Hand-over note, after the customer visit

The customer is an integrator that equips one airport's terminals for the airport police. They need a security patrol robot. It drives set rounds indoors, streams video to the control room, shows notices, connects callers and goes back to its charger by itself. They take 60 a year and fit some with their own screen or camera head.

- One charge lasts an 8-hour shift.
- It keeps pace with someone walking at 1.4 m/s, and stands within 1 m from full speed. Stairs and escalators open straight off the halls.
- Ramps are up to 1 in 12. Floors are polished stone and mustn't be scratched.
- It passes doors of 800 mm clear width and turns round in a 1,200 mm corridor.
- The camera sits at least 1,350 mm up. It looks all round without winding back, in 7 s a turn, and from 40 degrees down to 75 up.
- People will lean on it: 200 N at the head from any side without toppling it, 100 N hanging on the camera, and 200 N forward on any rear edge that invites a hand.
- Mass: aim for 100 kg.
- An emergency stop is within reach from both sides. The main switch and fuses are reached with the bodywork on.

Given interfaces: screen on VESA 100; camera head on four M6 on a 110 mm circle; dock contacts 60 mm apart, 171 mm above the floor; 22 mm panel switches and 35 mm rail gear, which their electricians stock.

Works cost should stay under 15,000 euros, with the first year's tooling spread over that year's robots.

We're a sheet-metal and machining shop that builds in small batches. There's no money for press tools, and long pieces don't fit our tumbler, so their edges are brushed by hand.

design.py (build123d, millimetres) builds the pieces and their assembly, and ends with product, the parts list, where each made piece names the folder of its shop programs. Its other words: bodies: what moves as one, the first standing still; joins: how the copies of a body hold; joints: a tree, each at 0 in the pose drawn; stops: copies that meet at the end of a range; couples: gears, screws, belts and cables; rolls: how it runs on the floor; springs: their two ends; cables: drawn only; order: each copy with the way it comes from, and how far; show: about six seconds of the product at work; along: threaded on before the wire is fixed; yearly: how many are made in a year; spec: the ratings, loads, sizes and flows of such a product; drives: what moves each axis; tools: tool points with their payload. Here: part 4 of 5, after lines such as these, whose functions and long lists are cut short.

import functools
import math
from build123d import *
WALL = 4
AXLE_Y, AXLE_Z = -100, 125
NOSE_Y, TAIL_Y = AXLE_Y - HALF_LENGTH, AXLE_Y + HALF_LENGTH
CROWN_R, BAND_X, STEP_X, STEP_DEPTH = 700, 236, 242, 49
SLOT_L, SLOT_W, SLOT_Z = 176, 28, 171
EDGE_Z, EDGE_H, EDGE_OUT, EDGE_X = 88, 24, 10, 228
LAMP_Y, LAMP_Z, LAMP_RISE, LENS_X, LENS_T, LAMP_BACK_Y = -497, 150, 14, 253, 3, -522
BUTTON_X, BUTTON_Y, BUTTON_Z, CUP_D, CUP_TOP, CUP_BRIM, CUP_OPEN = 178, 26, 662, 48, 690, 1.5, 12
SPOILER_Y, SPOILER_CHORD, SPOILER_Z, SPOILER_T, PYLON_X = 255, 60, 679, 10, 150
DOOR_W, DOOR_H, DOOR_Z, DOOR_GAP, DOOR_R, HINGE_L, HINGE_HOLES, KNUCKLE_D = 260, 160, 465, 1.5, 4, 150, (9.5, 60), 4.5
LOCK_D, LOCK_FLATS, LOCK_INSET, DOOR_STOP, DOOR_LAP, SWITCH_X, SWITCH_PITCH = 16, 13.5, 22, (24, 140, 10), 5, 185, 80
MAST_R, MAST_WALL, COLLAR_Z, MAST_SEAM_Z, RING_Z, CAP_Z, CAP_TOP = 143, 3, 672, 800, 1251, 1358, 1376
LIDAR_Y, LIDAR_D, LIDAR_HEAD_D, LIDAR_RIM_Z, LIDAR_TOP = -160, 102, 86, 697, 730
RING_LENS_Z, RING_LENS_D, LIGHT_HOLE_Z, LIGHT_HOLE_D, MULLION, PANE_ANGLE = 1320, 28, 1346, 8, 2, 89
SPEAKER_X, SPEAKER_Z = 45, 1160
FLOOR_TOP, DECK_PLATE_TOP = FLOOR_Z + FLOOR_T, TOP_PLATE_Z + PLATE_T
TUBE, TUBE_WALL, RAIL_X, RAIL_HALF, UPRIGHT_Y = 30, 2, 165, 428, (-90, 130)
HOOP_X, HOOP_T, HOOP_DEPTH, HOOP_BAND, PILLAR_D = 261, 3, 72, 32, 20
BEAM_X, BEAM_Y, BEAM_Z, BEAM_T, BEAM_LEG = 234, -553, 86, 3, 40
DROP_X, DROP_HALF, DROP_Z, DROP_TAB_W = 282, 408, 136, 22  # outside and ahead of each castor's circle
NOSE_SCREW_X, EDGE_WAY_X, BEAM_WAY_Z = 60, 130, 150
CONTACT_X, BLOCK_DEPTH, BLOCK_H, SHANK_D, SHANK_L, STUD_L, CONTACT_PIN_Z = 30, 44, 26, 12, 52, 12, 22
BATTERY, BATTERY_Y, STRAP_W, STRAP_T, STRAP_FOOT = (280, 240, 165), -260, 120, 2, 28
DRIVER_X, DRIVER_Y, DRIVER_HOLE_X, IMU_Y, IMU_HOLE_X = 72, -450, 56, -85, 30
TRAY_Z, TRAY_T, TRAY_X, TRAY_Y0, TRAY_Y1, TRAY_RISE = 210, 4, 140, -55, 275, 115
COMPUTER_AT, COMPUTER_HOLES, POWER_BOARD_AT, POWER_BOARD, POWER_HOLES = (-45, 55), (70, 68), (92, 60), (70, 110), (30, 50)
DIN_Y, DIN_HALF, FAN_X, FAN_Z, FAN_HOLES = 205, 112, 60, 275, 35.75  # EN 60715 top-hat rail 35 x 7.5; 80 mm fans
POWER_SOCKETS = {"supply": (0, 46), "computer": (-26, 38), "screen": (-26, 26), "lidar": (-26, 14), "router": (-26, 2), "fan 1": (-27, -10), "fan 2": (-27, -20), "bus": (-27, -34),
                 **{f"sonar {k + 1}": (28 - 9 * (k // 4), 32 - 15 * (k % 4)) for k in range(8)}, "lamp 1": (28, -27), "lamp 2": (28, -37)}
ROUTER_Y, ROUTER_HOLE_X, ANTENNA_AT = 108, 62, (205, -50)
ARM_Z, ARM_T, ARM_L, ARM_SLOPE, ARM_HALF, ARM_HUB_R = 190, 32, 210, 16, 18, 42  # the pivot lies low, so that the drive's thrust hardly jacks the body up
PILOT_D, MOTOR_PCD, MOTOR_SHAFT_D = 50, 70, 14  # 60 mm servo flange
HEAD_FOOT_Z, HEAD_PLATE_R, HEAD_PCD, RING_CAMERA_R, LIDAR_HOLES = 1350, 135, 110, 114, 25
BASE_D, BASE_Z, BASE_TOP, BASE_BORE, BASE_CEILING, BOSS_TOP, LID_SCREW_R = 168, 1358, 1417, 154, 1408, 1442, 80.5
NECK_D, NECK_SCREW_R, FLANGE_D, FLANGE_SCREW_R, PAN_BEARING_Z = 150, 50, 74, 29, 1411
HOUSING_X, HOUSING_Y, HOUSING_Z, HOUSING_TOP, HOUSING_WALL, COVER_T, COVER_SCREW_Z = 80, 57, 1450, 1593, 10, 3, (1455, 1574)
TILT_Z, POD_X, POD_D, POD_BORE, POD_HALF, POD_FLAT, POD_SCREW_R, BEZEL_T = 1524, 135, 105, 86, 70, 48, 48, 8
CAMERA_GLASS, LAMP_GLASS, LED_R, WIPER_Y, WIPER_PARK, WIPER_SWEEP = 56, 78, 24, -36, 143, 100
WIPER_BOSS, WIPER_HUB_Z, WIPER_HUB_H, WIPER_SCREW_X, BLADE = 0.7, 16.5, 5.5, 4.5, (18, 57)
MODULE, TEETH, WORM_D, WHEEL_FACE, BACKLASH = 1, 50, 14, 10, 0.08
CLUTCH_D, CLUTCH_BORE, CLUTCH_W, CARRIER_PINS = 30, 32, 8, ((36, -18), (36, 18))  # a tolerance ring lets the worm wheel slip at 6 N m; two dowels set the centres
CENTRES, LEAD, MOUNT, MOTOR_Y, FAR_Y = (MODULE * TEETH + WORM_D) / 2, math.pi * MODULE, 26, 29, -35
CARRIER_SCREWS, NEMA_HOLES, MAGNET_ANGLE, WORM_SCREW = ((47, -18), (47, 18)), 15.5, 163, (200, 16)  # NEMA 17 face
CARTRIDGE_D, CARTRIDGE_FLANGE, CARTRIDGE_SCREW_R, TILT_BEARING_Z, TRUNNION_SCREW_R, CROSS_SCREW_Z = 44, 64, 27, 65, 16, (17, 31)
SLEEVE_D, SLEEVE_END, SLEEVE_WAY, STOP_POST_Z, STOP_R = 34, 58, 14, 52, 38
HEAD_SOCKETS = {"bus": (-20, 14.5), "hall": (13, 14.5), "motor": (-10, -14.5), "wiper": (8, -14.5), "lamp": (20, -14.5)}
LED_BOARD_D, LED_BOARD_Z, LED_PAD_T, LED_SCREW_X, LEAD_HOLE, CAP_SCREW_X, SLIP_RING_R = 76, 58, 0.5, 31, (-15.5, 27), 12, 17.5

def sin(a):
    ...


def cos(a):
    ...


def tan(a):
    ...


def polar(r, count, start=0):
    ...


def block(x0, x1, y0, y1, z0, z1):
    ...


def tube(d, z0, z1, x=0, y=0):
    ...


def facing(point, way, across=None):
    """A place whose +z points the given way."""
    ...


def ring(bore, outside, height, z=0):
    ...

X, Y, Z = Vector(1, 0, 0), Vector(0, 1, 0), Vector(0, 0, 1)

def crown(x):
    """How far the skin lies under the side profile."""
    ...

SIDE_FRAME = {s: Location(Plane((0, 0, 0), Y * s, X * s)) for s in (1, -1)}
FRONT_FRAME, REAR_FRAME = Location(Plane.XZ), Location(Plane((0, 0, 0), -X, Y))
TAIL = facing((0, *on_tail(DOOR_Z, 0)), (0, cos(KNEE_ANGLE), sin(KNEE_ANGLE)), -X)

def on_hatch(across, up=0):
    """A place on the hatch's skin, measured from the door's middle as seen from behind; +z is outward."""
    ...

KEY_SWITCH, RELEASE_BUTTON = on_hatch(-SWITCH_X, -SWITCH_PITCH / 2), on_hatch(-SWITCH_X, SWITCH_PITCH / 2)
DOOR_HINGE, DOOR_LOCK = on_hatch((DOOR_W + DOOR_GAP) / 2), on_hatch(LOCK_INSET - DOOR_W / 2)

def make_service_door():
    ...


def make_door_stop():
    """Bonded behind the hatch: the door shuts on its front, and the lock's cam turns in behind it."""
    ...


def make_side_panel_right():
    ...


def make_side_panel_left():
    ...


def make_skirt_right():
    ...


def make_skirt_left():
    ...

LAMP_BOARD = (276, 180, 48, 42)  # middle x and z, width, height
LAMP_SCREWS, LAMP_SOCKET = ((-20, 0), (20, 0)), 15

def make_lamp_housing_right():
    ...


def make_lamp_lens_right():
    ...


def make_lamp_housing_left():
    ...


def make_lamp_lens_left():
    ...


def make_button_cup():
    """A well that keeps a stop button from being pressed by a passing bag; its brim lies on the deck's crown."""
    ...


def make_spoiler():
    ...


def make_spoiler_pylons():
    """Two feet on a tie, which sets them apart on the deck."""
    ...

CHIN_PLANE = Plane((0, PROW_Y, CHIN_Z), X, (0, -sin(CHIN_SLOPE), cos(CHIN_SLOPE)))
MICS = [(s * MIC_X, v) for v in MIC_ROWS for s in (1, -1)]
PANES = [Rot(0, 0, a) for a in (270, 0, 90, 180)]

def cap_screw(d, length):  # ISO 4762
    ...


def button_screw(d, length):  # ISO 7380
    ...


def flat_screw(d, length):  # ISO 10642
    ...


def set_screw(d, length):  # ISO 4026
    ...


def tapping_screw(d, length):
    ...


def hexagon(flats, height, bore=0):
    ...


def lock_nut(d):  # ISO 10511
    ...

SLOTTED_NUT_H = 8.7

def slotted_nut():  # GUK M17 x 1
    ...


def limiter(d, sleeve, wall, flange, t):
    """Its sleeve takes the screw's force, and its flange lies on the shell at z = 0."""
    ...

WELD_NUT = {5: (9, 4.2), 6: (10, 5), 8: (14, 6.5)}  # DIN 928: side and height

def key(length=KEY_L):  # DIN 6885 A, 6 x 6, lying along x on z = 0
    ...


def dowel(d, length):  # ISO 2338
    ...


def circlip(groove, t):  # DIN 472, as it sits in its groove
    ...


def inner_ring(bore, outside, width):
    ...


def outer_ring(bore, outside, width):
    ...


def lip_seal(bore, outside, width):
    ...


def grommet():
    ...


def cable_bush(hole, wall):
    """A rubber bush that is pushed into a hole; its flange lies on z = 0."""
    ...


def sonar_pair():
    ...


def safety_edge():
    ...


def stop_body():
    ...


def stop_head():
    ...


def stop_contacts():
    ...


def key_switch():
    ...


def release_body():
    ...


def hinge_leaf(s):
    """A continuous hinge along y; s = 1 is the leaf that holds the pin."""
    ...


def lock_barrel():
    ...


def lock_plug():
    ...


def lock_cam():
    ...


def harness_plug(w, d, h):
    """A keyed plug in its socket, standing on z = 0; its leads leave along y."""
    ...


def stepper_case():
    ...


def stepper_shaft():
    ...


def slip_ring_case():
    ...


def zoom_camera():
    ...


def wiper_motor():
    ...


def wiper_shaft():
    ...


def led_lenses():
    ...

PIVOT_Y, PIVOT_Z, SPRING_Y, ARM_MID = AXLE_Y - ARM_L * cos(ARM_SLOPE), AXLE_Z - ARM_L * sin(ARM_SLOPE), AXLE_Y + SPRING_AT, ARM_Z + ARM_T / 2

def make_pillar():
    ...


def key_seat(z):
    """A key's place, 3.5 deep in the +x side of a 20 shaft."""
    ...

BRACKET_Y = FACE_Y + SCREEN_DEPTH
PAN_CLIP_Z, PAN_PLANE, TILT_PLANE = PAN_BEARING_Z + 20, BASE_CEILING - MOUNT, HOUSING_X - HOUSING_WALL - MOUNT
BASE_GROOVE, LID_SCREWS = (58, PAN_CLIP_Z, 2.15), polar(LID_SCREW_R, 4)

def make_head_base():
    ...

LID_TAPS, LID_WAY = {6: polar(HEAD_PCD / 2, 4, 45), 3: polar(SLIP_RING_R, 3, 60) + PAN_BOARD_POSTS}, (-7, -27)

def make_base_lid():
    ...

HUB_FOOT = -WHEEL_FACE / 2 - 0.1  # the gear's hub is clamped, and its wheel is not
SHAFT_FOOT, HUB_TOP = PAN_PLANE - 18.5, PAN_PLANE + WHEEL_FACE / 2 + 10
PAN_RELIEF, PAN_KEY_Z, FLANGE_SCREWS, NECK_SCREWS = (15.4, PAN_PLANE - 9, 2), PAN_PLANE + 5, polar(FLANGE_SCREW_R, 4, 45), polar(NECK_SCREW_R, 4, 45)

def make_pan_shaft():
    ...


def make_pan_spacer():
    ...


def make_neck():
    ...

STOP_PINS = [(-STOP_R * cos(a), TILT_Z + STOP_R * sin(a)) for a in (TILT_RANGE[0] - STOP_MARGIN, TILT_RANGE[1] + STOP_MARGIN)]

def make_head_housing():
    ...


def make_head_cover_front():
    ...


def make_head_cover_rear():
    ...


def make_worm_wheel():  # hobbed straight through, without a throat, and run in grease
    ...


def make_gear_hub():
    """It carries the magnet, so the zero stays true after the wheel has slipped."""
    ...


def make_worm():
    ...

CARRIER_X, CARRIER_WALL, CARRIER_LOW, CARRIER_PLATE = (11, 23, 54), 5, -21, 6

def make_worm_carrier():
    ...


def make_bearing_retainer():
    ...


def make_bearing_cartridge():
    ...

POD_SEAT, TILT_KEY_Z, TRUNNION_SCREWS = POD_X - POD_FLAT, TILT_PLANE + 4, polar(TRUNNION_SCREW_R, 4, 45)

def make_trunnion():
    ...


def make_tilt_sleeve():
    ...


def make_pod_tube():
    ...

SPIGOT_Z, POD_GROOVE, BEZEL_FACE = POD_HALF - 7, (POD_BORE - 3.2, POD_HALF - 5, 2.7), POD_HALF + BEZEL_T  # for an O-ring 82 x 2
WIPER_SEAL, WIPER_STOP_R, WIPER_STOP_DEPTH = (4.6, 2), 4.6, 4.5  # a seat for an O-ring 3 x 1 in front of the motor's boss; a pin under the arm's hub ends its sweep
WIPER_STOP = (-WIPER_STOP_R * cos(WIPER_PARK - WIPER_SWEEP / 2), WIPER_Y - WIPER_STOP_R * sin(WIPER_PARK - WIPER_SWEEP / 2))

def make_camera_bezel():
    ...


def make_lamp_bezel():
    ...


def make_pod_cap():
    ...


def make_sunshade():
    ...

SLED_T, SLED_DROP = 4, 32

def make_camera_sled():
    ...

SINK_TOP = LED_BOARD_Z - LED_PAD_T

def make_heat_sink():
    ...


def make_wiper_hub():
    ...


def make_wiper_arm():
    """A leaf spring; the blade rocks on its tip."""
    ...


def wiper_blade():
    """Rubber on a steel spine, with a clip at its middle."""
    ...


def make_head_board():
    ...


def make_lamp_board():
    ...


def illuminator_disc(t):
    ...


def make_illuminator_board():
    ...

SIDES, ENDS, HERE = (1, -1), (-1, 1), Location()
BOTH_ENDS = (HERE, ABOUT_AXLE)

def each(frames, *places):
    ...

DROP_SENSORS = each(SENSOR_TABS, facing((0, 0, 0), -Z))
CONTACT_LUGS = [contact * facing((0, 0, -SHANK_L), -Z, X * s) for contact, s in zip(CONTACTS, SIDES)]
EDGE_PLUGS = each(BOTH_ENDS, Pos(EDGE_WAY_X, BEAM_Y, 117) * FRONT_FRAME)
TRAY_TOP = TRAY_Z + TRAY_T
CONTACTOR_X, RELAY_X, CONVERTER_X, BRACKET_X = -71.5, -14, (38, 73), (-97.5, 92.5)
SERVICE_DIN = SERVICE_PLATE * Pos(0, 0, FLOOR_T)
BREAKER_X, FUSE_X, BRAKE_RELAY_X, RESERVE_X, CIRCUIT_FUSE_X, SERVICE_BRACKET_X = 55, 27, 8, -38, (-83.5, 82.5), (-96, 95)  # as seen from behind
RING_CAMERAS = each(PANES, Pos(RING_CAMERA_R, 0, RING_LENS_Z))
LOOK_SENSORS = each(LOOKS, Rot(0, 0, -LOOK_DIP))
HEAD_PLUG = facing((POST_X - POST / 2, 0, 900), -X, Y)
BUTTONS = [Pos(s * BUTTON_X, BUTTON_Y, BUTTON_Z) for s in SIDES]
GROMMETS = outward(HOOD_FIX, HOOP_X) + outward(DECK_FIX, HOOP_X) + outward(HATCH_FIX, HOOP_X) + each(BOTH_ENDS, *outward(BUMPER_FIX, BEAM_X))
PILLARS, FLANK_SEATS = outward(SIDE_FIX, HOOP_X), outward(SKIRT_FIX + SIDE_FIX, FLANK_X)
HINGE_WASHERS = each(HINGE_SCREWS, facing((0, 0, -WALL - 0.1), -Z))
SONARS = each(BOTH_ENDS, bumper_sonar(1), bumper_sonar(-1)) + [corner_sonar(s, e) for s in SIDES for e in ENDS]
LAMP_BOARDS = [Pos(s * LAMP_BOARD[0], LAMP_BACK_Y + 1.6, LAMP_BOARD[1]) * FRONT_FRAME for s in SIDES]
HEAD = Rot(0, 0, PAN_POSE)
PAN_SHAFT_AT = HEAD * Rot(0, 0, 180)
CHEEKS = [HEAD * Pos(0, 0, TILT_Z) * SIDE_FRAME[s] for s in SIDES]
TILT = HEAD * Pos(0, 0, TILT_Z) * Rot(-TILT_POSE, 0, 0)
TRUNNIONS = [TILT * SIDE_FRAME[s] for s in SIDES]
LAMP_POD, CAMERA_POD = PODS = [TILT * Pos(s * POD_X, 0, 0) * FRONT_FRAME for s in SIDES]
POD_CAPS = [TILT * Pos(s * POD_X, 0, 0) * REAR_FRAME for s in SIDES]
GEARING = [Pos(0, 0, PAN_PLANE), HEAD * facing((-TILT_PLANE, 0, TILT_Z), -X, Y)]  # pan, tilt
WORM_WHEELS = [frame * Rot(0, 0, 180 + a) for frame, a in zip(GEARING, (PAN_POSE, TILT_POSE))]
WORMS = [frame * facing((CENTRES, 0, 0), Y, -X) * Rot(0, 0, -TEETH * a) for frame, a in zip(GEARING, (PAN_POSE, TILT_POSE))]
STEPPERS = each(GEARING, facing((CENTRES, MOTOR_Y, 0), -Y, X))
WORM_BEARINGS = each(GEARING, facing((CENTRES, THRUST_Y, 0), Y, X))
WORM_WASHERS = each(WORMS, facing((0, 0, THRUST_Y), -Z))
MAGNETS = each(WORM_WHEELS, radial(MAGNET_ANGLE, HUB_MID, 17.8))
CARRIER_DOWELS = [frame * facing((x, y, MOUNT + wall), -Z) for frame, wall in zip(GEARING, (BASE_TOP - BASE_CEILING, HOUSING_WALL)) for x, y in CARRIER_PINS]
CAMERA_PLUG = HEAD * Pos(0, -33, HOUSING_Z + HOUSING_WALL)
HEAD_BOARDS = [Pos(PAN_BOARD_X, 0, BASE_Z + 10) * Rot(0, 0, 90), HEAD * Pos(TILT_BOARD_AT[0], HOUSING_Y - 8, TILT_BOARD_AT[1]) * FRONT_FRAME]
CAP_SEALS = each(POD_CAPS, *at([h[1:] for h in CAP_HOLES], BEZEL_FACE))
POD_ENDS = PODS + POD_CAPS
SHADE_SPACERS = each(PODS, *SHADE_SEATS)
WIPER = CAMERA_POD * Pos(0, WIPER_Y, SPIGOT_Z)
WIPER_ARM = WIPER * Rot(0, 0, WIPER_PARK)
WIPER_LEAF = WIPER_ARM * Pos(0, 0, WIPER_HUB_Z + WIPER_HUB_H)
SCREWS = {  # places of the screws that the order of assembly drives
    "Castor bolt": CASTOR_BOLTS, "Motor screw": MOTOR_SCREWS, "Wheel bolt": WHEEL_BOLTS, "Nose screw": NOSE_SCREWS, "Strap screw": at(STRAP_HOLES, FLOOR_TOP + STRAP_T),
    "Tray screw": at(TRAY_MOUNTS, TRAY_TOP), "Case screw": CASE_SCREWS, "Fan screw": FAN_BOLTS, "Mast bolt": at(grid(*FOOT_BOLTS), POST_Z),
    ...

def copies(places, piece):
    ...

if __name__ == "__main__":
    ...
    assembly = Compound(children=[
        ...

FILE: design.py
        *copies(each(BOTH_ENDS, Pos(0, NOSE_Y + CROWN_R) * Rot(0, 0, -math.degrees(math.asin(EDGE_X / CROWN_R)))), safety_edge()),  # Safety edge
        SIDE_FRAME[1] * make_side_panel_right(),  # Side panel right-1
        SIDE_FRAME[-1] * make_side_panel_left(),  # Side panel left-1
        SIDE_FRAME[1] * make_skirt_right(),  # Skirt right-1
        SIDE_FRAME[-1] * make_skirt_left(),  # Skirt left-1
        HERE * make_lamp_housing_right(),  # Lamp housing right-1
        HERE * make_lamp_housing_left(),  # Lamp housing left-1
        HERE * make_lamp_lens_right(),  # Lamp lens right-1
        HERE * make_lamp_lens_left(),  # Lamp lens left-1
        *copies(LAMP_BOARDS, make_lamp_board()),  # Lamp board
        *copies(SCREWS["Lamp screw"], tapping_screw(2.9, 9.5)),  # Lamp screw
        *copies(SONARS, sonar_pair()),  # Sonar
        *copies(GROMMETS, grommet()),  # Panel grommet
        *copies(SCREWS["Panel screw"], button_screw(5, 20)),  # Panel screw
        *copies(PILLARS, make_pillar()),  # Pillar
        *copies(FLANK_SEATS, limiter(5, 8, WALL, 16, 1)),  # Flank limiter
        *copies(SCREWS["Flank screw"], button_screw(5, 16)),  # Flank screw
        *copies([Pos(s * BUTTON_X, BUTTON_Y) * Rot(0, 0, 90 - 90 * s) for s in SIDES], make_button_cup()),  # Button cup
        *copies(BUTTONS, stop_body()),  # Stop button
        *copies(BUTTONS, stop_head()),  # Stop button head
        *copies(BUTTONS, ring(22, 29, 6, -9)),  # Stop button nut
        *copies(BUTTONS, stop_contacts()),  # Stop contacts
        HERE * make_spoiler_pylons(),  # Spoiler pylons-1
        Pos(0, SPOILER_Y, SPOILER_Z) * make_spoiler(),  # Spoiler-1
        KEY_SWITCH * key_switch(),  # Key switch-1
        KEY_SWITCH * ring(22, 28, 5, -WALL - 5.15),  # Key switch nut-1
        RELEASE_BUTTON * release_body(),  # Release button-1
        RELEASE_BUTTON * tube(18, 4, 8),  # Release button cap-1
        RELEASE_BUTTON * ring(22, 28, 5, -WALL - 5.15),  # Release button nut-1
        TAIL * make_service_door(),  # Service door-1
        on_hatch(DOOR_LAP - (DOOR_W + DOOR_STOP[0]) / 2) * Pos(0, 0, -WALL - DOOR_STOP[2] - 0.1) * make_door_stop(),  # Door stop-1
        DOOR_HINGE * hinge_leaf(1),  # Door hinge-1
        DOOR_HINGE * hinge_leaf(-1),  # Door hinge leaf-1
        *copies(SCREWS["Hinge screw"], button_screw(3, 10)),  # Hinge screw
        *copies(HINGE_WASHERS, ring(3.2, 9, 0.8)),  # Hinge washer
        *copies(each(HINGE_WASHERS, Pos(0, 0, 0.8)), lock_nut(3)),  # Hinge nut
        DOOR_LOCK * lock_barrel(),  # Door lock-1
        DOOR_LOCK * Pos(0, 0, -WALL - 2.6) * hexagon(19, 2.5, LOCK_D),  # Door lock nut-1
        DOOR_LOCK * lock_plug(),  # Door lock plug-1
        DOOR_LOCK * lock_cam(),  # Door lock cam-1
        HERE * make_head_base(),  # Head base-1
        HERE * make_base_lid(),  # Base lid-1
        *copies(SCREWS["Lid screw"], flat_screw(3, 16)),  # Lid screw
        *copies(SCREWS["Head bolt"], cap_screw(6, 16)),  # Head bolt
        *copies([Pos(0, 0, PAN_BEARING_Z + z) for z in (0, 10)], outer_ring(35, 55, 10)),  # Pan bearing outer
        *copies([Pos(0, 0, PAN_BEARING_Z + z) for z in (0, 10)], inner_ring(35, 55, 10)),  # Pan bearing inner
        Pos(0, 0, PAN_CLIP_Z + 0.02) * circlip(BASE_GROOVE[0], 2),  # Pan circlip-1
        Pos(0, 0, BOSS_TOP - 7.5) * lip_seal(40, 55.1, 7),  # Pan seal-1
        PAN_SHAFT_AT * make_pan_shaft(),  # Pan shaft-1
        HERE * make_pan_spacer(),  # Pan spacer-1
        *copies([PAN_SHAFT_AT * key_seat(PAN_KEY_Z), TRUNNIONS[1] * key_seat(TILT_KEY_Z)], key()),  # Gear key
        Pos(0, 0, PAN_PLANE + HUB_FOOT - 3) * ring(21, 37, 3),  # Pan washer-1
        HEAD * Pos(0, 0, PAN_PLANE + HUB_FOOT - 3 - SLOTTED_NUT_H) * slotted_nut(),  # Pan nut-1
        HEAD * ring(7.8, 11.3, 8, SHAFT_FOOT),  # Slip ring bush-1
        Pos(0, 0, HEAD_FOOT_Z) * slip_ring_case(),  # Slip ring-1
        HEAD * tube(8, HEAD_FOOT_Z - 5.8, SHAFT_FOOT + 8),  # Slip ring rotor-1
        *copies(SCREWS["Slip ring screw"], button_screw(3, 8)),  # Slip ring screw
        *copies(WORM_WHEELS, make_gear_hub()),  # Gear hub
        *copies(WORM_WHEELS, ring(CLUTCH_D - 0.04, CLUTCH_BORE + 0.04, CLUTCH_W, -WHEEL_FACE / 2)),  # Tolerance ring
        *copies(WORM_WHEELS, make_worm_wheel()),  # Worm wheel
        *copies(MAGNETS, tube(4, 0, 2)),  # Magnet
        *copies(SCREWS["Wheel set screw"], set_screw(4, 6)),  # Wheel set screw
        *copies(GEARING, make_worm_carrier()),  # Worm carrier
        *copies(CARRIER_DOWELS, dowel(3, 16)),  # Carrier dowel
        *copies(GEARING, block(23.5, 28.5, -12, -4, 8, MOUNT - CARRIER_PLATE)),  # Hall switch
        *copies(WORMS, make_worm()),  # Worm
        *copies(SCREWS["Worm set screw"], set_screw(3, 3)),  # Worm set screw
        *copies(WORM_BEARINGS, outer_ring(8, 22, 7)),  # Worm bearing outer
        *copies(WORM_BEARINGS, inner_ring(8, 22, 7)),  # Worm bearing inner
        *copies(each(WORM_BEARINGS, Pos(0, 0, 7)), make_bearing_retainer()),  # Bearing retainer
        *copies(SCREWS["Retainer screw"], cap_screw(3, 12)),  # Retainer screw
        *copies(WORM_WASHERS, ring(6.4, 12, 1.6)),  # Worm washer
        *copies(each(WORM_WASHERS, Pos(0, 0, 1.6)), lock_nut(6)),  # Worm nut
        *copies(STEPPERS, stepper_case()),  # Stepper
        *copies(each(WORMS, facing((0, 0, MOTOR_Y), -Z, (cos(WORM_SCREW[0]), sin(WORM_SCREW[0]), 0))), stepper_shaft()),  # Stepper shaft
        *copies(SCREWS["Stepper screw"], cap_screw(3, 8)),  # Stepper screw
        *copies(SCREWS["Pan carrier screw"], cap_screw(4, 14)),  # Pan carrier screw
        *copies(SCREWS["Tilt carrier screw"], cap_screw(4, 10)),  # Tilt carrier screw
        *copies(HEAD_BOARDS, make_head_board()),  # Head board
        CAMERA_PLUG * harness_plug(8, 16, 7),  # Camera plug-1
        HEAD * make_neck(),  # Neck-1
        HEAD * make_head_housing(),  # Head housing-1
        *copies(SCREWS["Neck screw"], cap_screw(4, 12)),  # Neck screw
        HEAD * Pos(0, -HOUSING_Y, 0) * FRONT_FRAME * make_head_cover_front(),  # Head cover front-1
        HEAD * Pos(0, HOUSING_Y, 0) * REAR_FRAME * make_head_cover_rear(),  # Head cover rear-1
        *copies(SCREWS["Cover screw"], button_screw(3, 10)),  # Cover screw
        *copies([*[HEAD * facing((HOUSING_X, y, z), -X) for y, z in STOP_PINS], TRUNNIONS[0] * facing((-10.5, 0, STOP_POST_Z), -X)], dowel(6, 32)),  # Stop pin
        *copies(CHEEKS, make_bearing_cartridge()),  # Bearing cartridge
        *copies(SCREWS["Cartridge screw"], flat_screw(3, 10)),  # Cartridge screw
        *copies(each(CHEEKS, Pos(0, 0, TILT_BEARING_Z)), outer_ring(20, 37, 9)),  # Tilt bearing outer
        *copies(each(CHEEKS, Pos(0, 0, TILT_BEARING_Z)), inner_ring(20, 37, 9)),  # Tilt bearing inner
        *copies(each(CHEEKS, Pos(0, 0, HOUSING_X - 5.3)), lip_seal(25, 37.1, 5)),  # Tilt seal
        *copies(TRUNNIONS, make_trunnion()),  # Trunnion
        *copies(SCREWS["Trunnion screw"], cap_screw(3, 8)),  # Trunnion screw
        TRUNNIONS[0] * make_tilt_sleeve(),  # Tilt sleeve-1
        TRUNNIONS[0] * facing((0, -SLEEVE_D / 2, 0), -Y) * cable_bush(SLEEVE_WAY, 8),  # Sleeve bush-1
        *copies(SCREWS["Cross screw"], cap_screw(5, 12)),  # Cross screw
        *copies([TILT * facing((s * POD_X, 0, 0), Y * s, -X * s) for s in SIDES], make_pod_tube()),  # Pod tube
        LAMP_POD * make_lamp_bezel(),  # Lamp bezel-1
        CAMERA_POD * make_camera_bezel(),  # Camera bezel-1
        *copies(POD_CAPS, make_pod_cap()),  # Pod cap
        *copies(each(POD_ENDS, Pos(0, 0, POD_GROOVE[1] + POD_GROOVE[2] / 2)), Solid.make_torus((POD_BORE + POD_GROOVE[0]) / 4, 1)),  # Pod O-ring
        *copies(SCREWS["Bezel screw"], button_screw(3, 14)),  # Bezel screw
        LAMP_POD * Pos(0, 0, BEZEL_FACE) * led_lenses(),  # Lamp glass-1
        CAMERA_POD * tube(CAMERA_GLASS, BEZEL_FACE - 3, BEZEL_FACE),  # Camera glass-1
        LAMP_POD * make_heat_sink(),  # Heat sink-1
        LAMP_POD * Pos(0, 0, SINK_TOP) * illuminator_disc(LED_PAD_T),  # Thermal pad-1
        LAMP_POD * Pos(0, 0, LED_BOARD_Z) * make_illuminator_board(),  # Illuminator board-1
        CAMERA_POD * facing((0, -SLED_DROP, -SPIGOT_Z), Y, Z) * make_camera_sled(),  # Camera sled-1
        CAMERA_POD * zoom_camera(),  # Zoom camera-1
        *copies(SCREWS["Camera screw"], button_screw(3, 8)),  # Camera screw
        *copies(CAP_SEALS, ring(4.5, 7, 1)),  # Cap seal
        *copies(SCREWS["Pod cap screw"], button_screw(4, 20)),  # Pod cap screw
        WIPER * wiper_motor(),  # Wiper motor-1

        WIPER * Pos(0, 0, (WIPER_SEAL[1] + WIPER_BOSS) / 2) * Solid.make_torus(1.9, 0.5),  # Wiper seal-1
        CAMERA_POD * Pos(*WIPER_STOP, BEZEL_FACE - WIPER_STOP_DEPTH) * dowel(2, 8),  # Wiper stop-1
        WIPER_ARM * wiper_shaft(),  # Wiper shaft-1
        WIPER_ARM * Pos(0, 0, WIPER_HUB_Z) * make_wiper_hub(),  # Wiper hub-1
        WIPER_LEAF * make_wiper_arm(),  # Wiper arm-1
        SCREWS["Wiper screw"][0] * tapping_screw(2.2, 4.5),  # Wiper screw-1
        WIPER_ARM * wiper_blade(),  # Wiper blade-1
        *copies(PODS, make_sunshade()),  # Sunshade
        *copies(SHADE_SPACERS, ring(3.2, 6, 8)),  # Shade spacer
        *copies(SCREWS["Shade screw"], button_screw(3, 14)),  # Shade screw
    ])


# ---------------------------------------------------------------- wiring
def on(body, place, *points):
    return [(body, (place * Pos(*p)).position) for p in points]


def cable(d, finish, *corners):
    """A run from corner to corner, with bends of 3.2 diameters; a bare corner lies on the frame."""
    bodies, points = zip(*[q if isinstance(q[0], str) else ("frame", Vector(q)) for q in corners])
    ways = [(b - a).normalized() for a, b in zip(points, points[1:])]
    through = [(bodies[0], points[0], ways[0])]
    for body, p, u, v in zip(bodies[1:], points[1:], ways, ways[1:]):
        reach = 3.2 * d * tan(u.get_angle(v) / 2)
        through += [(body, p - u * reach, u)] * ((p - through[-1][1]).dot(u) > reach + 1) + [(body, p + v * reach, v)]
    through.append((bodies[-1], points[-1], ways[-1]))
    return {"d": d, "finish": finish, "through": [[body, [round(u, 2) for u in p], [round(u, 3) for u in v]] for body, p, v in through]}


def drop(point, z):
    """Down from the height z into a terminal."""
    return [(point[0], point[1], z), point]


def bridge(d, finish, a, b, z):
    return cable(d, finish, *drop(a, z)[::-1], *drop(b, z))


def terminal(x, height, row):
    return x, DIN_Y + 33 * row, TRAY_TOP + height - 22


def relay(k, row):
    return terminal(RELAY_X + 6.5 * (k - 4.5), 110, row)


def service(x, depth, end=-1):
    """A terminal under a unit on the service rail, or on top of it."""
    return tuple((SERVICE_DIN * Pos(x, 44 * end, depth)).position)


def socket(name):
    return POWER_BOARD_AT[0] + POWER_SOCKETS[name][0], POWER_BOARD_AT[1] + POWER_SOCKETS[name][1], TRAY_TOP + 9.6 + PLUG_H


def head_socket(k, name):
    return on(("frame", "head")[k], HEAD_BOARDS[k], *[(*HEAD_SOCKETS[name], z) for z in (PLUG_H + 15, PLUG_H + 1.6)])


def port(x, z=240):
    """Into the computer's front."""
    return [(x, RISER_Y, z), (x, COMPUTER_AT[1] - 60, z)]


def trunk(k, lead, end):
    """Up from a sensor, along the cross tube and the right rail, and down into a terminal."""
    (x, y, _), z, rail, cross = lead[-1], 262 + 4 * (k % 6), RAIL_X + 24 + 4 * (k // 6), TRUNK_Y[lead[-1][1] > AXLE_Y]
    if x > rail + 25:
        across = [(x, y, z), (rail, y, z)]
    else:
        across = [(x, y, 228), *[(x, cross, z)] * (x < rail - 45), (rail, cross, z)]
    z_end = max(z, end[2] + 20 + k % 6 * 4)
    return [*lead, *across, (rail, end[1], z_end), *drop(end, z_end)]


def at_end(e, *points):
    return [(x, y if e < 0 else 2 * AXLE_Y - y, z) for x, y, z in points]


def sonar_lead(place):
    back, out = [tuple((place * Pos(0, 0, z)).position) for z in (-15, -25)]
    s, e = math.copysign(1, back[0]), math.copysign(1, back[1] - AXLE_Y)
    return [back, out, *(at_end(e, (out[0], WAY_Y, out[2]), (s * WAY_X, WAY_Y, out[2])) if abs(back[0]) > HOOP_X else [])]


def motor_leads(s, hand, k, d, x, finish):
    """From the driver, or the brake's from its relay; down behind the castor channel, and onto the arm beside its pivot."""
    arm, way, y = f"{hand} arm", s * (WAY_X - 10 * k), PIVOT_Y - 54 + 8 * k
    if finish == SAFETY:
        start = [*drop(service(BRAKE_RELAY_X - 4 * s, 56), 398)[::-1], (way, 205, 398), (way, y, 290)]
    else:
        start = [*drop((s * (110 - 10 * k), DRIVER_Y + 10 * k, DRIVER_TOP), 252)[::-1], (way, y, 252)]
    return cable(d, finish, *start, (way, y, 150), (s * x, y, 150), (s * x, PIVOT_Y - 15, PIVOT_Z + 10),
                 (arm, Vector(s * x, PIVOT_Y + 50, PIVOT_Z + 15)), (arm, Vector(s * x, AXLE_Y - 75, AXLE_Z)), (arm, Vector(s * x, AXLE_Y - (30, 28, 25)[k], AXLE_Z)))


def head_plug(y, end):
    """Along the post into the plug; end is -1 from below."""
    x, _, z = HEAD_PLUG.position
    return [(x - 11, y, z + 65 * end), (x - 11, y, z + 25 * end)]


def hall_lead(k):
    return on(("frame", "head")[k], GEARING[k], (25, -12, 17), (22, -16, 17), (9, -22, 17), (4, -34, 17))


def to_pod(s, *start):
    return [*start, *on("head", HEAD, (3 * s, -22, 1484)), *on("pods", TILT, (2 * s, 0, -26), (2 * s, 0, 0))]


RISER_Y, MIC_WAY_X, WAY_X, WAY_Y, TRUNK_Y, DRIVER_TOP, PLUG_H = -35, 28, 237, -481, (-508, 322), FLOOR_TOP + 34, 8
POWER, SIGNAL, SAFETY, DATA = "orange rubber", "grey rubber", "yellow rubber", "blue rubber"
BATTERY_SOCKET, ROUTER_FRONT, ROUTER_Z = (105, BATTERY_Y + 80, FLOOR_TOP + BATTERY[2] + 16), ROUTER_Y - 35, DECK_PLATE_TOP + 19
SLIP_RING_FOOT, ROTOR_TOP = HEAD_FOOT_Z - 28, SHAFT_FOOT + 8
# Rails: 48 V from the battery (40 A fuse), which the key switch enables, through the 25 A main switch; 24 V 5 A and 12 V 10 A from the two converters, each with its input fuse on the service rail; 5 V on the power board and each head board.
# 48 V, 4 mm2: contactor, which precharges, then both servo drivers, 15 A peak each. Each driver has a cable to its motor and its encoder, and CAN from the computer, as has the inertial sensor. They ramp at 1.2 m/s2.
# 24 V: safety relay. On two channels it reads both stop buttons, both safety edges, the lidar's protective field, the four drop sensors, the two look-ahead sensors, and both encoders by way of the drivers.
# Its outputs: torque off at both drivers; the contactor, whose mirror contact it checks; the brake relay, which alone feeds both 24 V brakes, 0.3 A each; and the head's motor supply.
# A stop button drops all four, until the key switch resets them. An edge, the field or a missing floor stops the wheels and lets the robot back away at 0.3 m/s; that resets itself.
# From 1.6 m/s the robot stands in 0.78 m, and down ramps the computer holds it to 1 m/s; the field reaches 1.2 m and the look-ahead sensors 0.86 m. In reverse, in tight turns and with the field not free, the relay allows 0.3 m/s, a stop of 50 mm.
# With the drives off, the release button, while it is held, lifts both brakes from their own 24 V battery through the brake relay; the robot then rolls with 30 N, also with a flat pack.
# Head, 24 V behind three 2 A fuses, and RS-485. Cut by the relay: pan board (pan stepper 1 A, Hall switch) and, through the slip ring, tilt board (tilt stepper 1 A, Hall switch, illuminator 0.32 A, wiper).
# Not cut: the zoom camera, with Ethernet. The wiper's bridge runs at half duty for its 12 V motor and limits it to 0.11 A. The pan board is the same board, and leaves its wiper and lamp sockets empty.
# No two sockets of a head board are alike: JST PH with 2, 3, 4 and 6 ways for wiper, Hall switch, bus and stepper, and JST XH with 2 ways for the lamp.
# 12 V, behind three fuses on the service rail (computer; screen and router; the rest), to the power board, which has a socket for each lead: computer, screen, lidar, router, fans, corner lamps, sonars (RS-485). The router feeds the ring cameras over their Ethernet (PoE, 4 x 2 W).
# The computer takes the depth camera (USB), microphones and speakers. The charging contacts lead to the battery's protection, which keeps them dead until it sees the dock.
# Sonars and lamps unplug at their backs, the edges on the beams, the head on the right post. The pods' leads are laid in before the pods are shut; their plugs, 9.3 across corners at most, pass the trunnions and the sleeve's bush.
CABLES = [
    cable(9, POWER, *drop(BATTERY_SOCKET, 410)[::-1], (130, 105, 410), (130, 105, 550), *drop(service(BREAKER_X, 30, 1), 550)),
    *[bridge(4, POWER, service(BREAKER_X + 12 - 8 * k, 20), terminal(CONTACTOR_X - 14 + 10 * k, 85, 1), 360 - 9 * k) for k in (0, 1)],
    bridge(4, POWER, service(BREAKER_X - 4, 40), service(CIRCUIT_FUSE_X[1], 28), 400),
    *[bridge(4, POWER, service(CIRCUIT_FUSE_X[1] - 6 * k, 40), terminal(x, 100, 1), 384 - 8 * k) for k, x in enumerate(CONVERTER_X)],
    cable(8, POWER, *drop(terminal(CONTACTOR_X - 10, 85, -1), 345)[::-1], (-195, DIN_Y - 33, 345), (-195, 60, 300), (-195, DRIVER_Y - 18, 300), *drop((-DRIVER_X, DRIVER_Y - 18, DRIVER_TOP), 300)),
    bridge(8, POWER, (-45, DRIVER_Y - 18, DRIVER_TOP), (45, DRIVER_Y - 18, DRIVER_TOP), 256),
    *[motor_leads(s, hand, k, *lead) for s, hand in ((1, "right"), (-1, "left")) for k, lead in enumerate(((7, 100, POWER), (4, 39, SAFETY), (5, 16, SIGNAL)))],
    cable(4, DATA, *port(32, 255)[::-1], (205, RISER_Y, 300), (205, DRIVER_Y + 20, 300), *drop((60, DRIVER_Y + 20, DRIVER_TOP), 300)),
    bridge(4, DATA, (-40, DRIVER_Y + 20, DRIVER_TOP), (40, DRIVER_Y + 20, DRIVER_TOP), 245),
    cable(4, DATA, (0, IMU_Y, FLOOR_TOP + 30), (0, IMU_Y, 250), (0, COMPUTER_AT[1] - 60, 250)),
    *[cable(4, POWER, *on("frame", lug, (20, 0, 3), (34, 0, 3), (34, -130 * s, 3)), (-s * 64, 290, 392), *drop((BATTERY_SOCKET[0] - 12 * s, *BATTERY_SOCKET[1:]), 392)) for lug, s in zip(CONTACT_LUGS, SIDES)],
    # the stop circuit
    bridge(3, SAFETY, terminal(CONVERTER_X[0] - 8, 100, -1), relay(7, -1), 318),
    bridge(4, SAFETY, relay(0, 1), terminal(CONTACTOR_X + 6, 85, 1), 325),
    *[cable(5, SAFETY, *drop(relay(k, -1), 335 + 6 * k)[::-1], (-205 - 6 * k, DIN_Y - 33, 335 + 6 * k), (-205 - 6 * k, DRIVER_Y - 4, 310), *drop((x, DRIVER_Y - 4, DRIVER_TOP), 310)) for k, x in enumerate((-DRIVER_X + 12, DRIVER_X))],
    bridge(3, SAFETY, relay(1, 1), service(BRAKE_RELAY_X + 4, 36), 345),
    bridge(3, SAFETY, relay(2, 1), service(FUSE_X + 4, 20), 368),
    bridge(3, POWER, terminal(CONVERTER_X[0] + 8, 100, -1), service(FUSE_X - 4, 20), 355),
    bridge(3, POWER, terminal(CONVERTER_X[0], 100, -1), service(RESERVE_X - 20, 50), 345),
    bridge(3, POWER, service(RESERVE_X, 20), service(BRAKE_RELAY_X - 4, 20), 400),
    cable(3, SAFETY, *on("frame", RELEASE_BUTTON, (0, 0, -44), (0, 0, -70)), (150, 225, 390), *drop(service(BRAKE_RELAY_X - 4, 36), 390)),
    *[cable(5, SAFETY, (s * BUTTON_X, BUTTON_Y + 19, BUTTON_Z - 39), *drop((s * BUTTON_X, 75, 365), BUTTON_Z - 39), *drop(relay(k, -1), 365)) for s, k in zip(SIDES, (6, 2))],
    cable(4, SAFETY, *on("frame", KEY_SWITCH, (4, 0, -40), (4, 0, -70)), *drop(relay(3, 1), 375)),
    cable(3, SIGNAL, *on("frame", KEY_SWITCH, (-4, 0, -40), (-4, 0, -70)), (195, 160, 410), (195, -125, 410), *drop((BATTERY_SOCKET[0], BATTERY_SOCKET[1] + 13, BATTERY_SOCKET[2]), 410)),
    *[cable(3, SAFETY, *at_end(e, (-e * EDGE_WAY_X, NOSE_Y + crown(EDGE_WAY_X), EDGE_Z), (-e * EDGE_WAY_X, BEAM_Y - 11, EDGE_Z)), *on("frame", plug, (0, -15, 11))) for plug, e in zip(EDGE_PLUGS, ENDS)],
    *[cable(3, SAFETY, *trunk(14 + k, [tuple((plug * Pos(0, 15, 11)).position), *at_end(e, (-e * EDGE_WAY_X, BEAM_Y - 11, BEAM_WAY_Z), (-e * EDGE_WAY_X, BEAM_Y + 20, BEAM_WAY_Z), (-e * 50, BEAM_Y + 20, BEAM_WAY_Z))], relay(4 + k, 1)))
      for k, (plug, e) in enumerate(zip(EDGE_PLUGS, ENDS))],
    *[cable(3, SAFETY, *trunk(8 + k, [(x, y, DROP_Z + 28), (x, y, 180), (math.copysign(WAY_X + 7, x), y, 180)], relay(6 + k, 1))) for k, (x, y, _) in enumerate(place.position for place in DROP_SENSORS)],
    *[cable(3, SAFETY, *on("frame", sensor, (-12, -11, 0), (-12, -30, 0)), (s * 22, -45, 1260), (s * 22, -45, 540), (s * 22, 100, 380), *drop(relay(k, -1), 345)) for sensor, s, k in zip(LOOK_SENSORS, SIDES, (5, 3))],
    cable(4, SAFETY, *drop(relay(4, -1), 350)[::-1], (18, 10, 480), (18, 10, 650), (18, LIDAR_Y + 47.7, 650)),
    # 12 V
    cable(6, POWER, *drop(terminal(CONVERTER_X[1], 100, -1), 325)[::-1], *drop(service(CIRCUIT_FUSE_X[0], 40), 385)),
    bridge(6, POWER, service(CIRCUIT_FUSE_X[0], 20), socket("supply"), 325),
    *[cable(d, finish, *drop(socket(name), z)[::-1], (socket(name)[0], RISER_Y, z), *drop((x, RISER_Y, 228), z), port(x, 228)[1]) for d, finish, name, x, z in ((5, POWER, "computer", 20, 290), (3, DATA, "bus", 30, 280))],
    *[bridge(2.5, POWER, (s * FAN_X, TRAY_Y1 + 12, FAN_Z + 40), socket(f"fan {k}"), 331 + 3 * k) for k, s in enumerate(SIDES, 1)],
    *[cable(3, SIGNAL, *trunk(k, sonar_lead(place), socket(f"sonar {k + 1}"))) for k, place in enumerate(SONARS)],
    *[cable(4, "black rubber", *trunk(12 + k, [(s * LAMP_BOARD[0], y, LAMP_BOARD[1] + LAMP_SOCKET) for y in (LAMP_BACK_Y + 5, -503)] + [(s * 228, -503, 196)], socket(f"lamp {k + 1}"))) for k, s in enumerate(SIDES)],
    cable(4, DATA, (CONTACT_X, BEAM_Y, SLOT_Z), *drop((CONTACT_X, BEAM_Y + 16, 240), SLOT_Z), (60, TRUNK_Y[0], 305), (213, TRUNK_Y[0], 305), (213, RISER_Y - 12, 305), (10, RISER_Y - 12, 262), port(10, 262)[1]),
    # up the mast
    *[cable(d, DATA, *port(x)[::-1], (x, RISER_Y, end[2]), end) for d, x, end in ((5, -8, (-8, LIDAR_Y + 50.4, 660)), (6, -16, (-16, BRACKET_Y, 900)), (5, -24, (-24, ROUTER_FRONT, ROUTER_Z)))],
    *[cable(4, POWER, *drop(socket(name), 400)[::-1], (end[0], 20, 480), (end[0], 20, end[2]), end)
      for name, end in (("lidar", (8, LIDAR_Y + 50.4, 660)), ("screen", (16, BRACKET_Y, 900)), ("router", (24, ROUTER_FRONT, ROUTER_Z)))],
    *[cable(1.2, SIGNAL, *on("frame", pane, (MAST_R - 5, 0, LIGHT_HOLE_Z - 3.9), (MAST_R - 5, 0, RING_LENS_Z + 15), (RING_CAMERA_R + 13, 0, RING_LENS_Z + 15))) for pane in PANES],
    *[cable(3, "black rubber", (s * (ANTENNA_AT[0] - 22), ANTENNA_AT[1], 630), (s * 143, ANTENNA_AT[1], 630), (s * 143, ROUTER_Y, ROUTER_Z), (s * 55, ROUTER_Y, ROUTER_Z)) for s in SIDES],
    *[cable(4, DATA, (x, ROUTER_FRONT, ROUTER_Z), (x, y, ROUTER_Z), (x, y, 1255), *round_post, *drop((place.position.X, place.position.Y, RING_LENS_Z - 22), 1255))
      for place, x, y, round_post in zip(RING_CAMERAS, (-12, 34, 12, -34), (8, -45, 8, -45), ([], [(RING_CAMERA_R, -45, 1255)], [], [(-RING_CAMERA_R, -45, 1255)]))],
    *[cable(3, SIGNAL, *port(x)[::-1], (x, RISER_Y, 1060), *drop((s * (SPEAKER_X - 8), 33, SPEAKER_Z - 22), 1100)) for s, x in ((1, -31), (-1, -36))],
    *[cable(2, SIGNAL, *on("frame", CHIN_PLANE.location, *[(x + (v + 80) / 16, u, -9.5) for u in (v, 45)]), *[(math.copysign(MIC_WAY_X, x), RISER_Y - 9, z) for z in (740, 420)], *drop((-45 - 5 * k, RISER_Y, 240), 330), port(-45 - 5 * k)[1]) for k, (x, v) in enumerate(MICS)],
    cable(6, POWER, *drop(service(FUSE_X, 40), 392)[::-1], (30, 34, 392), (30, 34, 770), *head_plug(10, -1)),
    cable(5, DATA, *port(-2, 262)[::-1], (-2, RISER_Y, 500), (-4, 0, 580), (-4, 0, 770), *head_plug(0, -1)),
    cable(2, DATA, *port(2, 250)[::-1], (2, RISER_Y, 520), (2, -27, 770), *head_plug(-10, -1)),
    cable(6, POWER, *head_plug(5, 1)[::-1], *drop((0, 0, SLIP_RING_FOOT), 1050)),
    cable(3, POWER, *head_plug(-10, 1)[::-1], (*LID_WAY, 1050), (*LID_WAY, 1369), (-22, -45, 1369), (-32, -42, 1391), *head_socket(0, "bus")),
    # in the head
    cable(3, POWER, *on("frame", GEARING[0], (CENTRES - 21.15, 45, 9), (-22, 45, 9)), *head_socket(0, "motor")),
    cable(1.5, SIGNAL, *hall_lead(0), *head_socket(0, "hall")),
    cable(3, POWER, *on("head", HEAD, (0, 2, ROTOR_TOP), (0, 2, 1476)), *head_socket(1, "bus")),
    cable(3, POWER, *on("head", GEARING[1], (CENTRES - 8, 45, -21.15), (CENTRES - 8, 45, -40)), *head_socket(1, "motor")),
    cable(1.5, SIGNAL, *hall_lead(1), *on("head", GEARING[1], (4, -34, -32)), *on("head", HEAD, (20, 26, TILT_Z + 30)), *head_socket(1, "hall")),
    cable(2, DATA, *on("head", HEAD, (0, -2, ROTOR_TOP), (0, -2, 1465)), *on("head", CAMERA_PLUG, (0, 8, 5))),
    cable(2.5, DATA, *on("head", CAMERA_PLUG, (0, -8, 5), (0, -18, 5), (0, -18, 24)), *to_pod(-1), *on("pods", CAMERA_POD, (25, 0, 0))),
    cable(2, POWER, *to_pod(-1, *head_socket(1, "wiper")[::-1]), *on("pods", CAMERA_POD, (34, -2.6, 0), (32, -10, 50), (16, WIPER_Y, 50), (6, WIPER_Y, 50))),
    cable(3, POWER, *to_pod(1, *head_socket(1, "lamp")[::-1]), *on("pods", LAMP_POD, (-30, 0, 0), (*LEAD_HOLE, 25), (*LEAD_HOLE, LED_BOARD_Z + 1.6))),
]


# ---------------------------------------------------------------- the product
def c(name, *numbers):
    return [f"{name}-{k}" for k in numbers or (1,)]


def ones(*names, k=1):
    return [f"{name}-{k}" for name in names]


def span(name, first, last):
    return c(name, *range(first, last + 1))


def xyz(v):
    return [round(u, 5) for u in v]


def way(place, local=Z):
    return xyz((place * Pos(local)).position - place.position)


def spot(place, x=0, y=0, z=0):
    return xyz((place * Pos(x, y, z)).position)


def put(names, source=None, travel=40, **more):
    return {"put": [names] if isinstance(names, str) else names, **({"from": xyz(source), "travel": travel} if source else {}), **more}


def one_way(name, places, first, last, travel):
    """Copies that point the same way go in one step."""
    steps = {}
    for k in range(first, last + 1):
        steps.setdefault(tuple(way(places[k - 1])), []).append(f"{name}-{k}")
    return [put(names, source, travel) for source, names in steps.items()]


def drive_in(name, first=1, last=None, travel=24):
    return one_way(name, SCREWS[name], first, last or len(SCREWS[name]), travel)


def group(name, *steps):
    return {"group": name, "steps": list(steps)}


def tapped(d, points, z0, z1, male=False, pitch=None):
    return [{"male": male, "d": d, "pitch": pitch or {3: 0.5, 4: 0.7, 5: 0.8, 6: 1, 8: 1.25}[d], "from": [x, y, z0], "to": [x, y, z1]} for x, y in points]


def made(material, finish, *names):
    return {name: {"folder": name.lower().replace(" ", "_"), "material": material, "finish": finish} for name in names}


def unit(name, grams, finish, material="plastic and metal", **more):
    return {"bought": name, "grams": grams, "finish": finish, "material": material, **more}


def standard(finish="zinc steel", **names):
    return {name.replace("_", " "): {"bought": size, "finish": finish} for name, size in names.items()}


ORIGIN = [(0, 0)]
WHITE, BUMPER_BLACK, HEAD_BLACK, FRAME_GREY = "#ece9e4 paint", "#242628 paint", "#2c3034 paint", "dark grey paint"
GEARMOTOR = "brushless servo gearmotor 48 V 250 W 3000 rpm, planetary 20:1, 60 flange, with 1 N m spring brake and 1024-line encoder"
CASTOR = "swivel castor, top plate 100 x 85, 100 x 32 polyurethane, 150 kg"
STOP = "latching mushroom stop button for a 22.3 hole, head 40, two opening contacts"
STEPPER, WHEEL = "NEMA stepper motor 17, 42 x 25, D shaft 5, 0.18 N m, 1 A", "solid rubber wheel 250 x 60 on a disc, four holes on 68"
SCREEN_UNIT, SLIP_RING = "touch monitor 15 inch, glass front, 12 V 12 W, VESA 100", "capsule slip ring 22 mm, 12 ways of 2 A with Ethernet"
KEY_UNIT, WIPER_UNIT = "key switch 22 mm, off - on - reset", "micro gear motor N20, 12 V, 30 rpm, long D shaft 3"
RELEASE_UNIT, HINGE_UNIT, LOCK_UNIT = "flush push button 22 mm, spring return, two closing contacts", "continuous hinge 32 x 1, cut to 150", "cam lock for a 16 hole, quarter turn, cam 30, grip 15"
PIECES = {
    **made("mild steel S235", FRAME_GREY, "Floor", "Rail", "Cross tube", "Upright", "Top plate", "Hoop", "Castor channel", "Skirt guard", "Sensor tab", "Service plate", "Bumper beam", "Pivot cheek",
           "Side skid leg", "End skid leg"),
    **made("acetal (POM)", "black plastic", "Side skid", "End skid"),
    **made("mild steel S235", "zinc steel", "Battery strap", "Bearing retainer"),
    **made("aluminium 6061-T6", "aluminium", "Swing arm", "Axle housing", "Wheel hub", "Mast foot", "Gusset", "Mast rib", "Speaker plate", "Head plate", "Worm carrier", "Pan spacer", "Tilt sleeve", "Heat sink",
           "Pillar", "Look tab"),
    **made("mild steel S235", "blackened steel", "Inner spacer", "Outer spacer"),
    **made("aluminium 6063-T6", "aluminium", "Mast post"),
    **made("aluminium 5052-H32", "aluminium", "Tray", "Screen bracket", "Camera sled"),
    **made("aluminium 6061-T6", HEAD_BLACK, "Head base", "Base lid", "Neck", "Head housing", "Head cover front", "Head cover rear", "Bearing cartridge", "Pod tube", "Lamp bezel", "Camera bezel", "Pod cap"),
    **made("aluminium 5052-H32", HEAD_BLACK, "Sunshade"),
    **made("steel C45", "blackened steel", "Axle", "Pivot pin", "Pan shaft", "Trunnion", "Worm", "Gear hub"),
    **made("phosphor bronze", "bronze", "Worm wheel"),
    **made("spring steel", "blackened steel", "Arm spring"),
    **made("copper", "nickel", "Charge contact"),
    **made("phenolic laminate", "black plastic", "Contact block"),
    **made("ABS", WHITE, "Hood", "Deck", "Hatch", "Side panel right", "Side panel left", "Mast shell front", "Mast shell rear", "Spoiler", "Service door"),
    **made("ABS", "white plastic", "Door stop"),
    **made("ABS", BUMPER_BLACK, "Bumper", "Skirt right", "Skirt left"),
    **made("PA12", WHITE, "Collar front", "Apron", "Collar rear", "Ring cap", "Button cup", "Spoiler pylons", "Lamp housing right", "Lamp housing left"),
    **made("PA12", "black plastic", "Wiper hub"),
    **made("stainless spring steel 301", "black paint", "Wiper arm"),
    **made("resin", "clear", "Lamp lens right", "Lamp lens left"),
    **made("acrylic", "#101114 plastic", "Chin panel", "Ring window"),
    **made("FR4", "green plastic", "Power board", "Head board"),
    **made("FR4", "white plastic", "Lamp board", "Illuminator board"),
    # Screws in metal that have no lock nut go in with medium thread locker, which also seals the head's through-tapped holes; those at the shells, which it would craze, have a nylon patch. Neither is listed as a join
    **standard(Castor_bolt="ISO4762 M8x14", Motor_screw="ISO4762 M5x50", Wheel_bolt="ISO4762 M8x14", Nose_screw="ISO4762 M4x12", Strap_screw="ISO4762 M6x12", Tray_screw="ISO4762 M6x10",
               Fan_screw="ISO4762 M4x30", Case_screw="ISO7380 M4x6", Small_screw="ISO7380 M3x6", Mast_bolt="ISO4762 M8x20", Lidar_screw="ISO4762 M4x16", Screen_screw="ISO4762 M4x12",
               Speaker_screw="ISO7380 M4x6", Ring_camera_screw="ISO7380 M3x14", Cap_screw="TAPPING 3.5x19", Panel_screw="ISO7380 M5x20", Lamp_screw="TAPPING 2.9x9.5", Lid_screw="ISO10642 M3x16",
               Head_bolt="ISO4762 M6x16", Slip_ring_screw="ISO7380 M3x8", Camera_screw="ISO7380 M3x8", Retainer_screw="ISO4762 M3x12", Wheel_set_screw="ISO4026 M4x6", Axle_set_screw="ISO4026 M5x6", Worm_set_screw="ISO4026 M3x3", Stepper_screw="ISO4762 M3x8", Pan_carrier_screw="ISO4762 M4x14",
               Tilt_carrier_screw="ISO4762 M4x10", Neck_screw="ISO4762 M4x12", Cartridge_screw="ISO10642 M3x10", Trunnion_screw="ISO4762 M3x8", Cross_screw="ISO4762 M5x12",
               Motor_set_screw="ISO4026 M5x6", Look_screw="ISO7380 M3x20", Pan_washer="ISO7089 M20", Carrier_dowel="ISO2338 3x16", Hinge_nut="ISO10511 M3",
               Contact_nut="ISO4032 M6", Sensor_nut="ISO4035 M12x1", Worm_nut="ISO7040 M6", Worm_washer="ISO7089 M6", Wiper_stop="ISO2338 2x8", Pin_clip="DIN6799 9", Stop_pin="ISO2338 6x32", Magnet="MAGNET 4x2"),
    **standard("stainless steel", Mast_screw="ISO7380 M4x12", Flank_screw="ISO7380 M5x16", Hinge_screw="ISO7380 M3x10", Wiper_screw="TAPPING 2.2x4.5", Cover_screw="ISO7380 M3x10", Bezel_screw="ISO7380 M3x14", Pod_cap_screw="ISO7380 M4x20", Shade_screw="ISO7380 M3x14"),
    **standard("blackened steel", Skid_screw="ISO7380 M5x16"),
    **standard("ground steel", Axle_bearing_outer="BEARING 6204", Axle_bearing_inner="BEARING 6204", Worm_bearing_outer="BEARING 608", Worm_bearing_inner="BEARING 608"),
    **{f"Weld nut M{d}": unit(f"square weld nut DIN 928 M{d}", grams, FRAME_GREY, "mild steel S235", threads=tapped(d, ORIGIN, 0, WELD_NUT[d][1])) for d, grams in ((8, 7), (6, 3), (5, 2))},
    "Pod O-ring": {"bought": "ORING 82x2", "finish": "black rubber"},
    "Pan bearing outer": unit("ball bearing 6907-2RS, 35 x 55 x 10", 48, "ground steel", "bearing steel"),
    "Pan bearing inner": unit("ball bearing 6907-2RS, 35 x 55 x 10", 26, "ground steel", "bearing steel"),
    "Tilt bearing outer": unit("ball bearing 6904-2RS, 20 x 37 x 9", 25, "ground steel", "bearing steel"),
    "Tilt bearing inner": unit("ball bearing 6904-2RS, 20 x 37 x 9", 12, "ground steel", "bearing steel"),
    "Wiper seal": {"bought": "ORING 3x1", "finish": "black rubber"},
    "Cap seal": unit("bonded seal M4, 4.5 x 7 x 1", 0.2, "zinc steel", "steel and nitrile"),
    "Pan seal": unit("shaft seal 40 x 55 x 7", 12, "black rubber", "rubber NBR"),
    "Tilt seal": unit("shaft seal 25 x 37 x 5", 5, "black rubber", "rubber NBR"),
    "Axle circlip": unit("internal circlip DIN 472 47 x 1.75", 7, "blackened steel", "spring steel", flexible=True),
    "Pan circlip": unit("internal circlip DIN 472 55 x 2", 9, "blackened steel", "spring steel", flexible=True),
    "Axle key": unit("parallel key DIN 6885 A 6 x 6 x 18", 5, "steel", "steel C45"),
    "Gear key": unit("parallel key DIN 6885 A 6 x 6 x 18", 5, "steel", "steel C45"),
    **{name: unit("self-locking slotted nut GUK M17 x 1", 22, "steel", "steel", threads=tapped(17, ORIGIN, 0, SLOTTED_NUT_H, pitch=1)) for name in ("Pan nut", "Axle nut")},
    "Coupling motor hub": unit("jaw coupling hub, size 19, bore 14 with keyway", 70, "aluminium", "aluminium", threads=[{"male": False, "d": 5, "pitch": 0.8, "from": [20, 0, -10], "to": [9.3, 0, -10]}]),
    "Coupling axle hub": unit("jaw coupling hub, size 19, bore 20 with keyway", 60, "aluminium", "aluminium", threads=[{"male": False, "d": 5, "pitch": 0.8, "from": [20, 0, -10], "to": [12.8, 0, -10]}]),
    "Coupling spider": unit("jaw coupling spider, size 19, 98 Shore A, 17 N m rated and 34 peak", 10, "red plastic", "TPU"),
    "Tolerance ring": unit("tolerance ring 30 x 32 x 8, slips at 6 N m", 2, "stainless steel", "stainless spring steel 301"),
    "Contact pin": unit("spring pin ISO 8752 3 x 26", 1, "stainless steel", "stainless spring steel 301"),
    "Contact lug": unit("crimped ring lug M6, 4 mm2", 3, "nickel", "copper"),
    "Contact washer": unit("conical spring washer M6, 6.4 x 12 x 1.5", 1, "stainless steel", "stainless spring steel 301"),
    "Hinge washer": unit("large washer ISO 7093 M3, 3.2 x 9 x 0.8", 0.3, "zinc steel", "steel"),
    "Flank limiter": unit("flanged compression limiter for M5, sleeve 8 x 4, flange 16", 2, "stainless steel", "stainless steel 303"),
    "Skid limiter": unit("flanged compression limiter for M5, sleeve 8 x 8, flange 16", 3, "blackened steel", "steel"),
    "Mast limiter": unit("flanged compression limiter for M4, sleeve 5.5 x 3, flange 9", 0.5, "stainless steel", "stainless steel 303"),
    "Thermal pad": unit("insulating thermal pad 0.5 thick, 3 W/m K, die-cut", 5, "grey rubber", "silicone"),
    "Pivot bush": unit("sintered flanged bush 12 x 18 x 12", 15, "bronze", "sintered bronze"),
    "Bump stop": unit("rubber buffer 20 x 20, stud M6", 14, "black rubber", "rubber NR", threads=tapped(6, ORIGIN, 0, -18, True)),
    "Tray mount": unit("rubber buffer 20 x 20, stud and tapped hole M6", 16, "black rubber", "rubber NR", threads=tapped(6, ORIGIN, 0, -18, True) + tapped(6, ORIGIN, 20, 12)),
    "Panel grommet": unit("rubber panel grommet with spacer, for M5, hole 10, panel 4", 2, "black rubber", "rubber EPDM"),
    "Slip ring bush": unit("rubber sleeve 8 x 11 x 8", 1, "black rubber", "rubber EPDM"),
    "Cable bush": unit("rubber cable grommet for a 16 hole", 1, "black rubber", "rubber EPDM"),
    "Sleeve bush": unit("rubber cable grommet for a 14 hole", 0.5, "black rubber", "rubber EPDM"),
    "Standoff": unit("hexagon standoff M3 x 8, male and female", 1.5, "brass", "brass", threads=tapped(3, ORIGIN, 0, -3, True) + tapped(3, ORIGIN, 8, 1)),
    "Shade spacer": unit("aluminium spacer 6 x 8 for M3", 0.5, "black paint", "aluminium"),
    "Castor plate": unit(CASTOR, 295, "zinc steel", "zinc steel"), "Castor fork": unit(CASTOR, 304, "zinc steel", "zinc steel"), "Castor wheel": unit(CASTOR, 198, "grey", "rubber"),
    "Gearmotor": unit(GEARMOTOR, 2900, "black paint", "aluminium and steel", threads=tapped(5, polar(MOTOR_PCD / 2, 4, 45), ARM_Z, ARM_Z - 12)),
    "Gearmotor shaft": unit(GEARMOTOR, 42, "ground steel", "steel"),
    "Wheel disc": unit(WHEEL, 700, "aluminium", "aluminium"), "Tyre": unit(WHEEL, 1150, "black rubber", "rubber NR"),
    "Battery": unit("lithium battery 48 V 40 Ah with protection, thermistor, 40 A fuse, enable input and charging port", 15500, "#27496d paint", "steel case"),
    "Battery pad": unit("self-adhesive rubber strip 20 x 10, 200 long", 45, "black rubber", "rubber EPDM"),
    "Strap pad": unit("self-adhesive EPDM foam strip 15 x 10, 100 long, ASTM D1056 2A3", 3, "black rubber", "foam"),
    "Motor driver": unit("brushless servo driver 48 V 15 A, CAN, with two-channel safe torque off and encoder output", 300, "black paint", "aluminium"),
    "Inertial sensor": unit("inertial sensor, 9 axes, 12 V, CAN", 70, "dark grey paint", "aluminium"),
    "Computer": unit("fanless computer 12 V 45 W, Ethernet, CAN, RS-485, audio amplifier", 1400, "black paint", "aluminium"),
    "Router": unit("4G and wifi router with network switch, four ports with PoE, 12 V 18 W", 340, "black paint", "steel"),
    "Antenna": unit("adhesive puck antenna, 4G and wifi", 30, "black plastic", "ABS"),
    "Top-hat rail": unit("top-hat rail 35 x 7.5, 224 long", 75, "zinc steel", "steel"),
    "Main switch": unit("circuit breaker, 2 poles, 25 A, 60 V dc, with rail clip", 220, "light grey plastic"),
    "Drive contactor": unit("contactor 32 A 48 V dc, coil 24 V, with mirror contact, precharge resistor and rail clip", 350, "dark grey plastic"),
    "Safety relay": unit("programmable safety relay 24 V, 24 inputs, four two-channel outputs, speed monitor for two encoders, with rail clip", 420, "yellow plastic"),
    "Brake relay": unit("force-guided relay 24 V, two changeover contacts, with rail clip", 90, "grey plastic"),
    "Release battery": unit("buffer battery 24 V 1.5 Ah, LiFePO4, with charger, fuse and rail clip", 550, "dark grey plastic"),
    "Converter 24 V": unit("dc converter 48 V to 24 V 120 W, with rail clip", 480, "aluminium", "aluminium"),
    "Converter 12 V": unit("dc converter 48 V to 12 V 120 W, with rail clip", 480, "aluminium", "aluminium"),
    "Head fuse": unit("three fuse terminals for 5 x 20 fuses, 2 A each, with rail clip", 50, "grey plastic"),
    "Circuit fuse": unit("three fuse terminals for 5 x 20 fuses, up to 6.3 A each, 60 V dc, with rail clip", 50, "grey plastic"),
    "End bracket": unit("end bracket 6 wide, with rail clip", 8, "grey plastic", "pa6"),
    "Fan": unit("fan 80 x 25 with finger guards, 12 V 1.5 W", 75, "black plastic", "PBT"),
    "Depth camera": unit("stereo depth camera, USB, 5 V 2.5 W", 240, "#0b0b0d plastic", threads=tapped(4, [(NOSE_SCREW_X, 0), (-NOSE_SCREW_X, 0)], 0, 10)),
    "Drop sensor": unit("optical distance switch M12, 24 V, with test input", 25, "black plastic", threads=tapped(12, ORIGIN, 0, -28, True, 1)),
    "Look sensor": unit("infrared time-of-flight distance switch, 4 m, 24 V, with test input", 30, "black plastic"),
    "Light sensor": unit("light sensor in an 8 mm holder, with lead", 1, "#2a2c30 plastic", "ABS"),
    "Edge plug": unit("keyed in-line plug and socket, 4 ways, on an adhesive foot", 8, "grey plastic", "pa6"),
    "Head plug": unit("keyed in-line plug and socket, 12 ways with Ethernet, on an adhesive foot", 35, "grey plastic", "pa6"),
    "Camera plug": unit("keyed miniature in-line plug and socket, 6 ways, on an adhesive foot", 1, "grey plastic", "pa6"),
    "Sonar": unit("ultrasonic ranger with two transducers and a socket, 12 V, RS-485", 25, "#1a1b1d plastic", "ABS"),
    "Safety edge": unit("pressure-sensitive safety edge 24 x 10, 460 long, self-adhesive", 110, "black rubber", "rubber EPDM"),
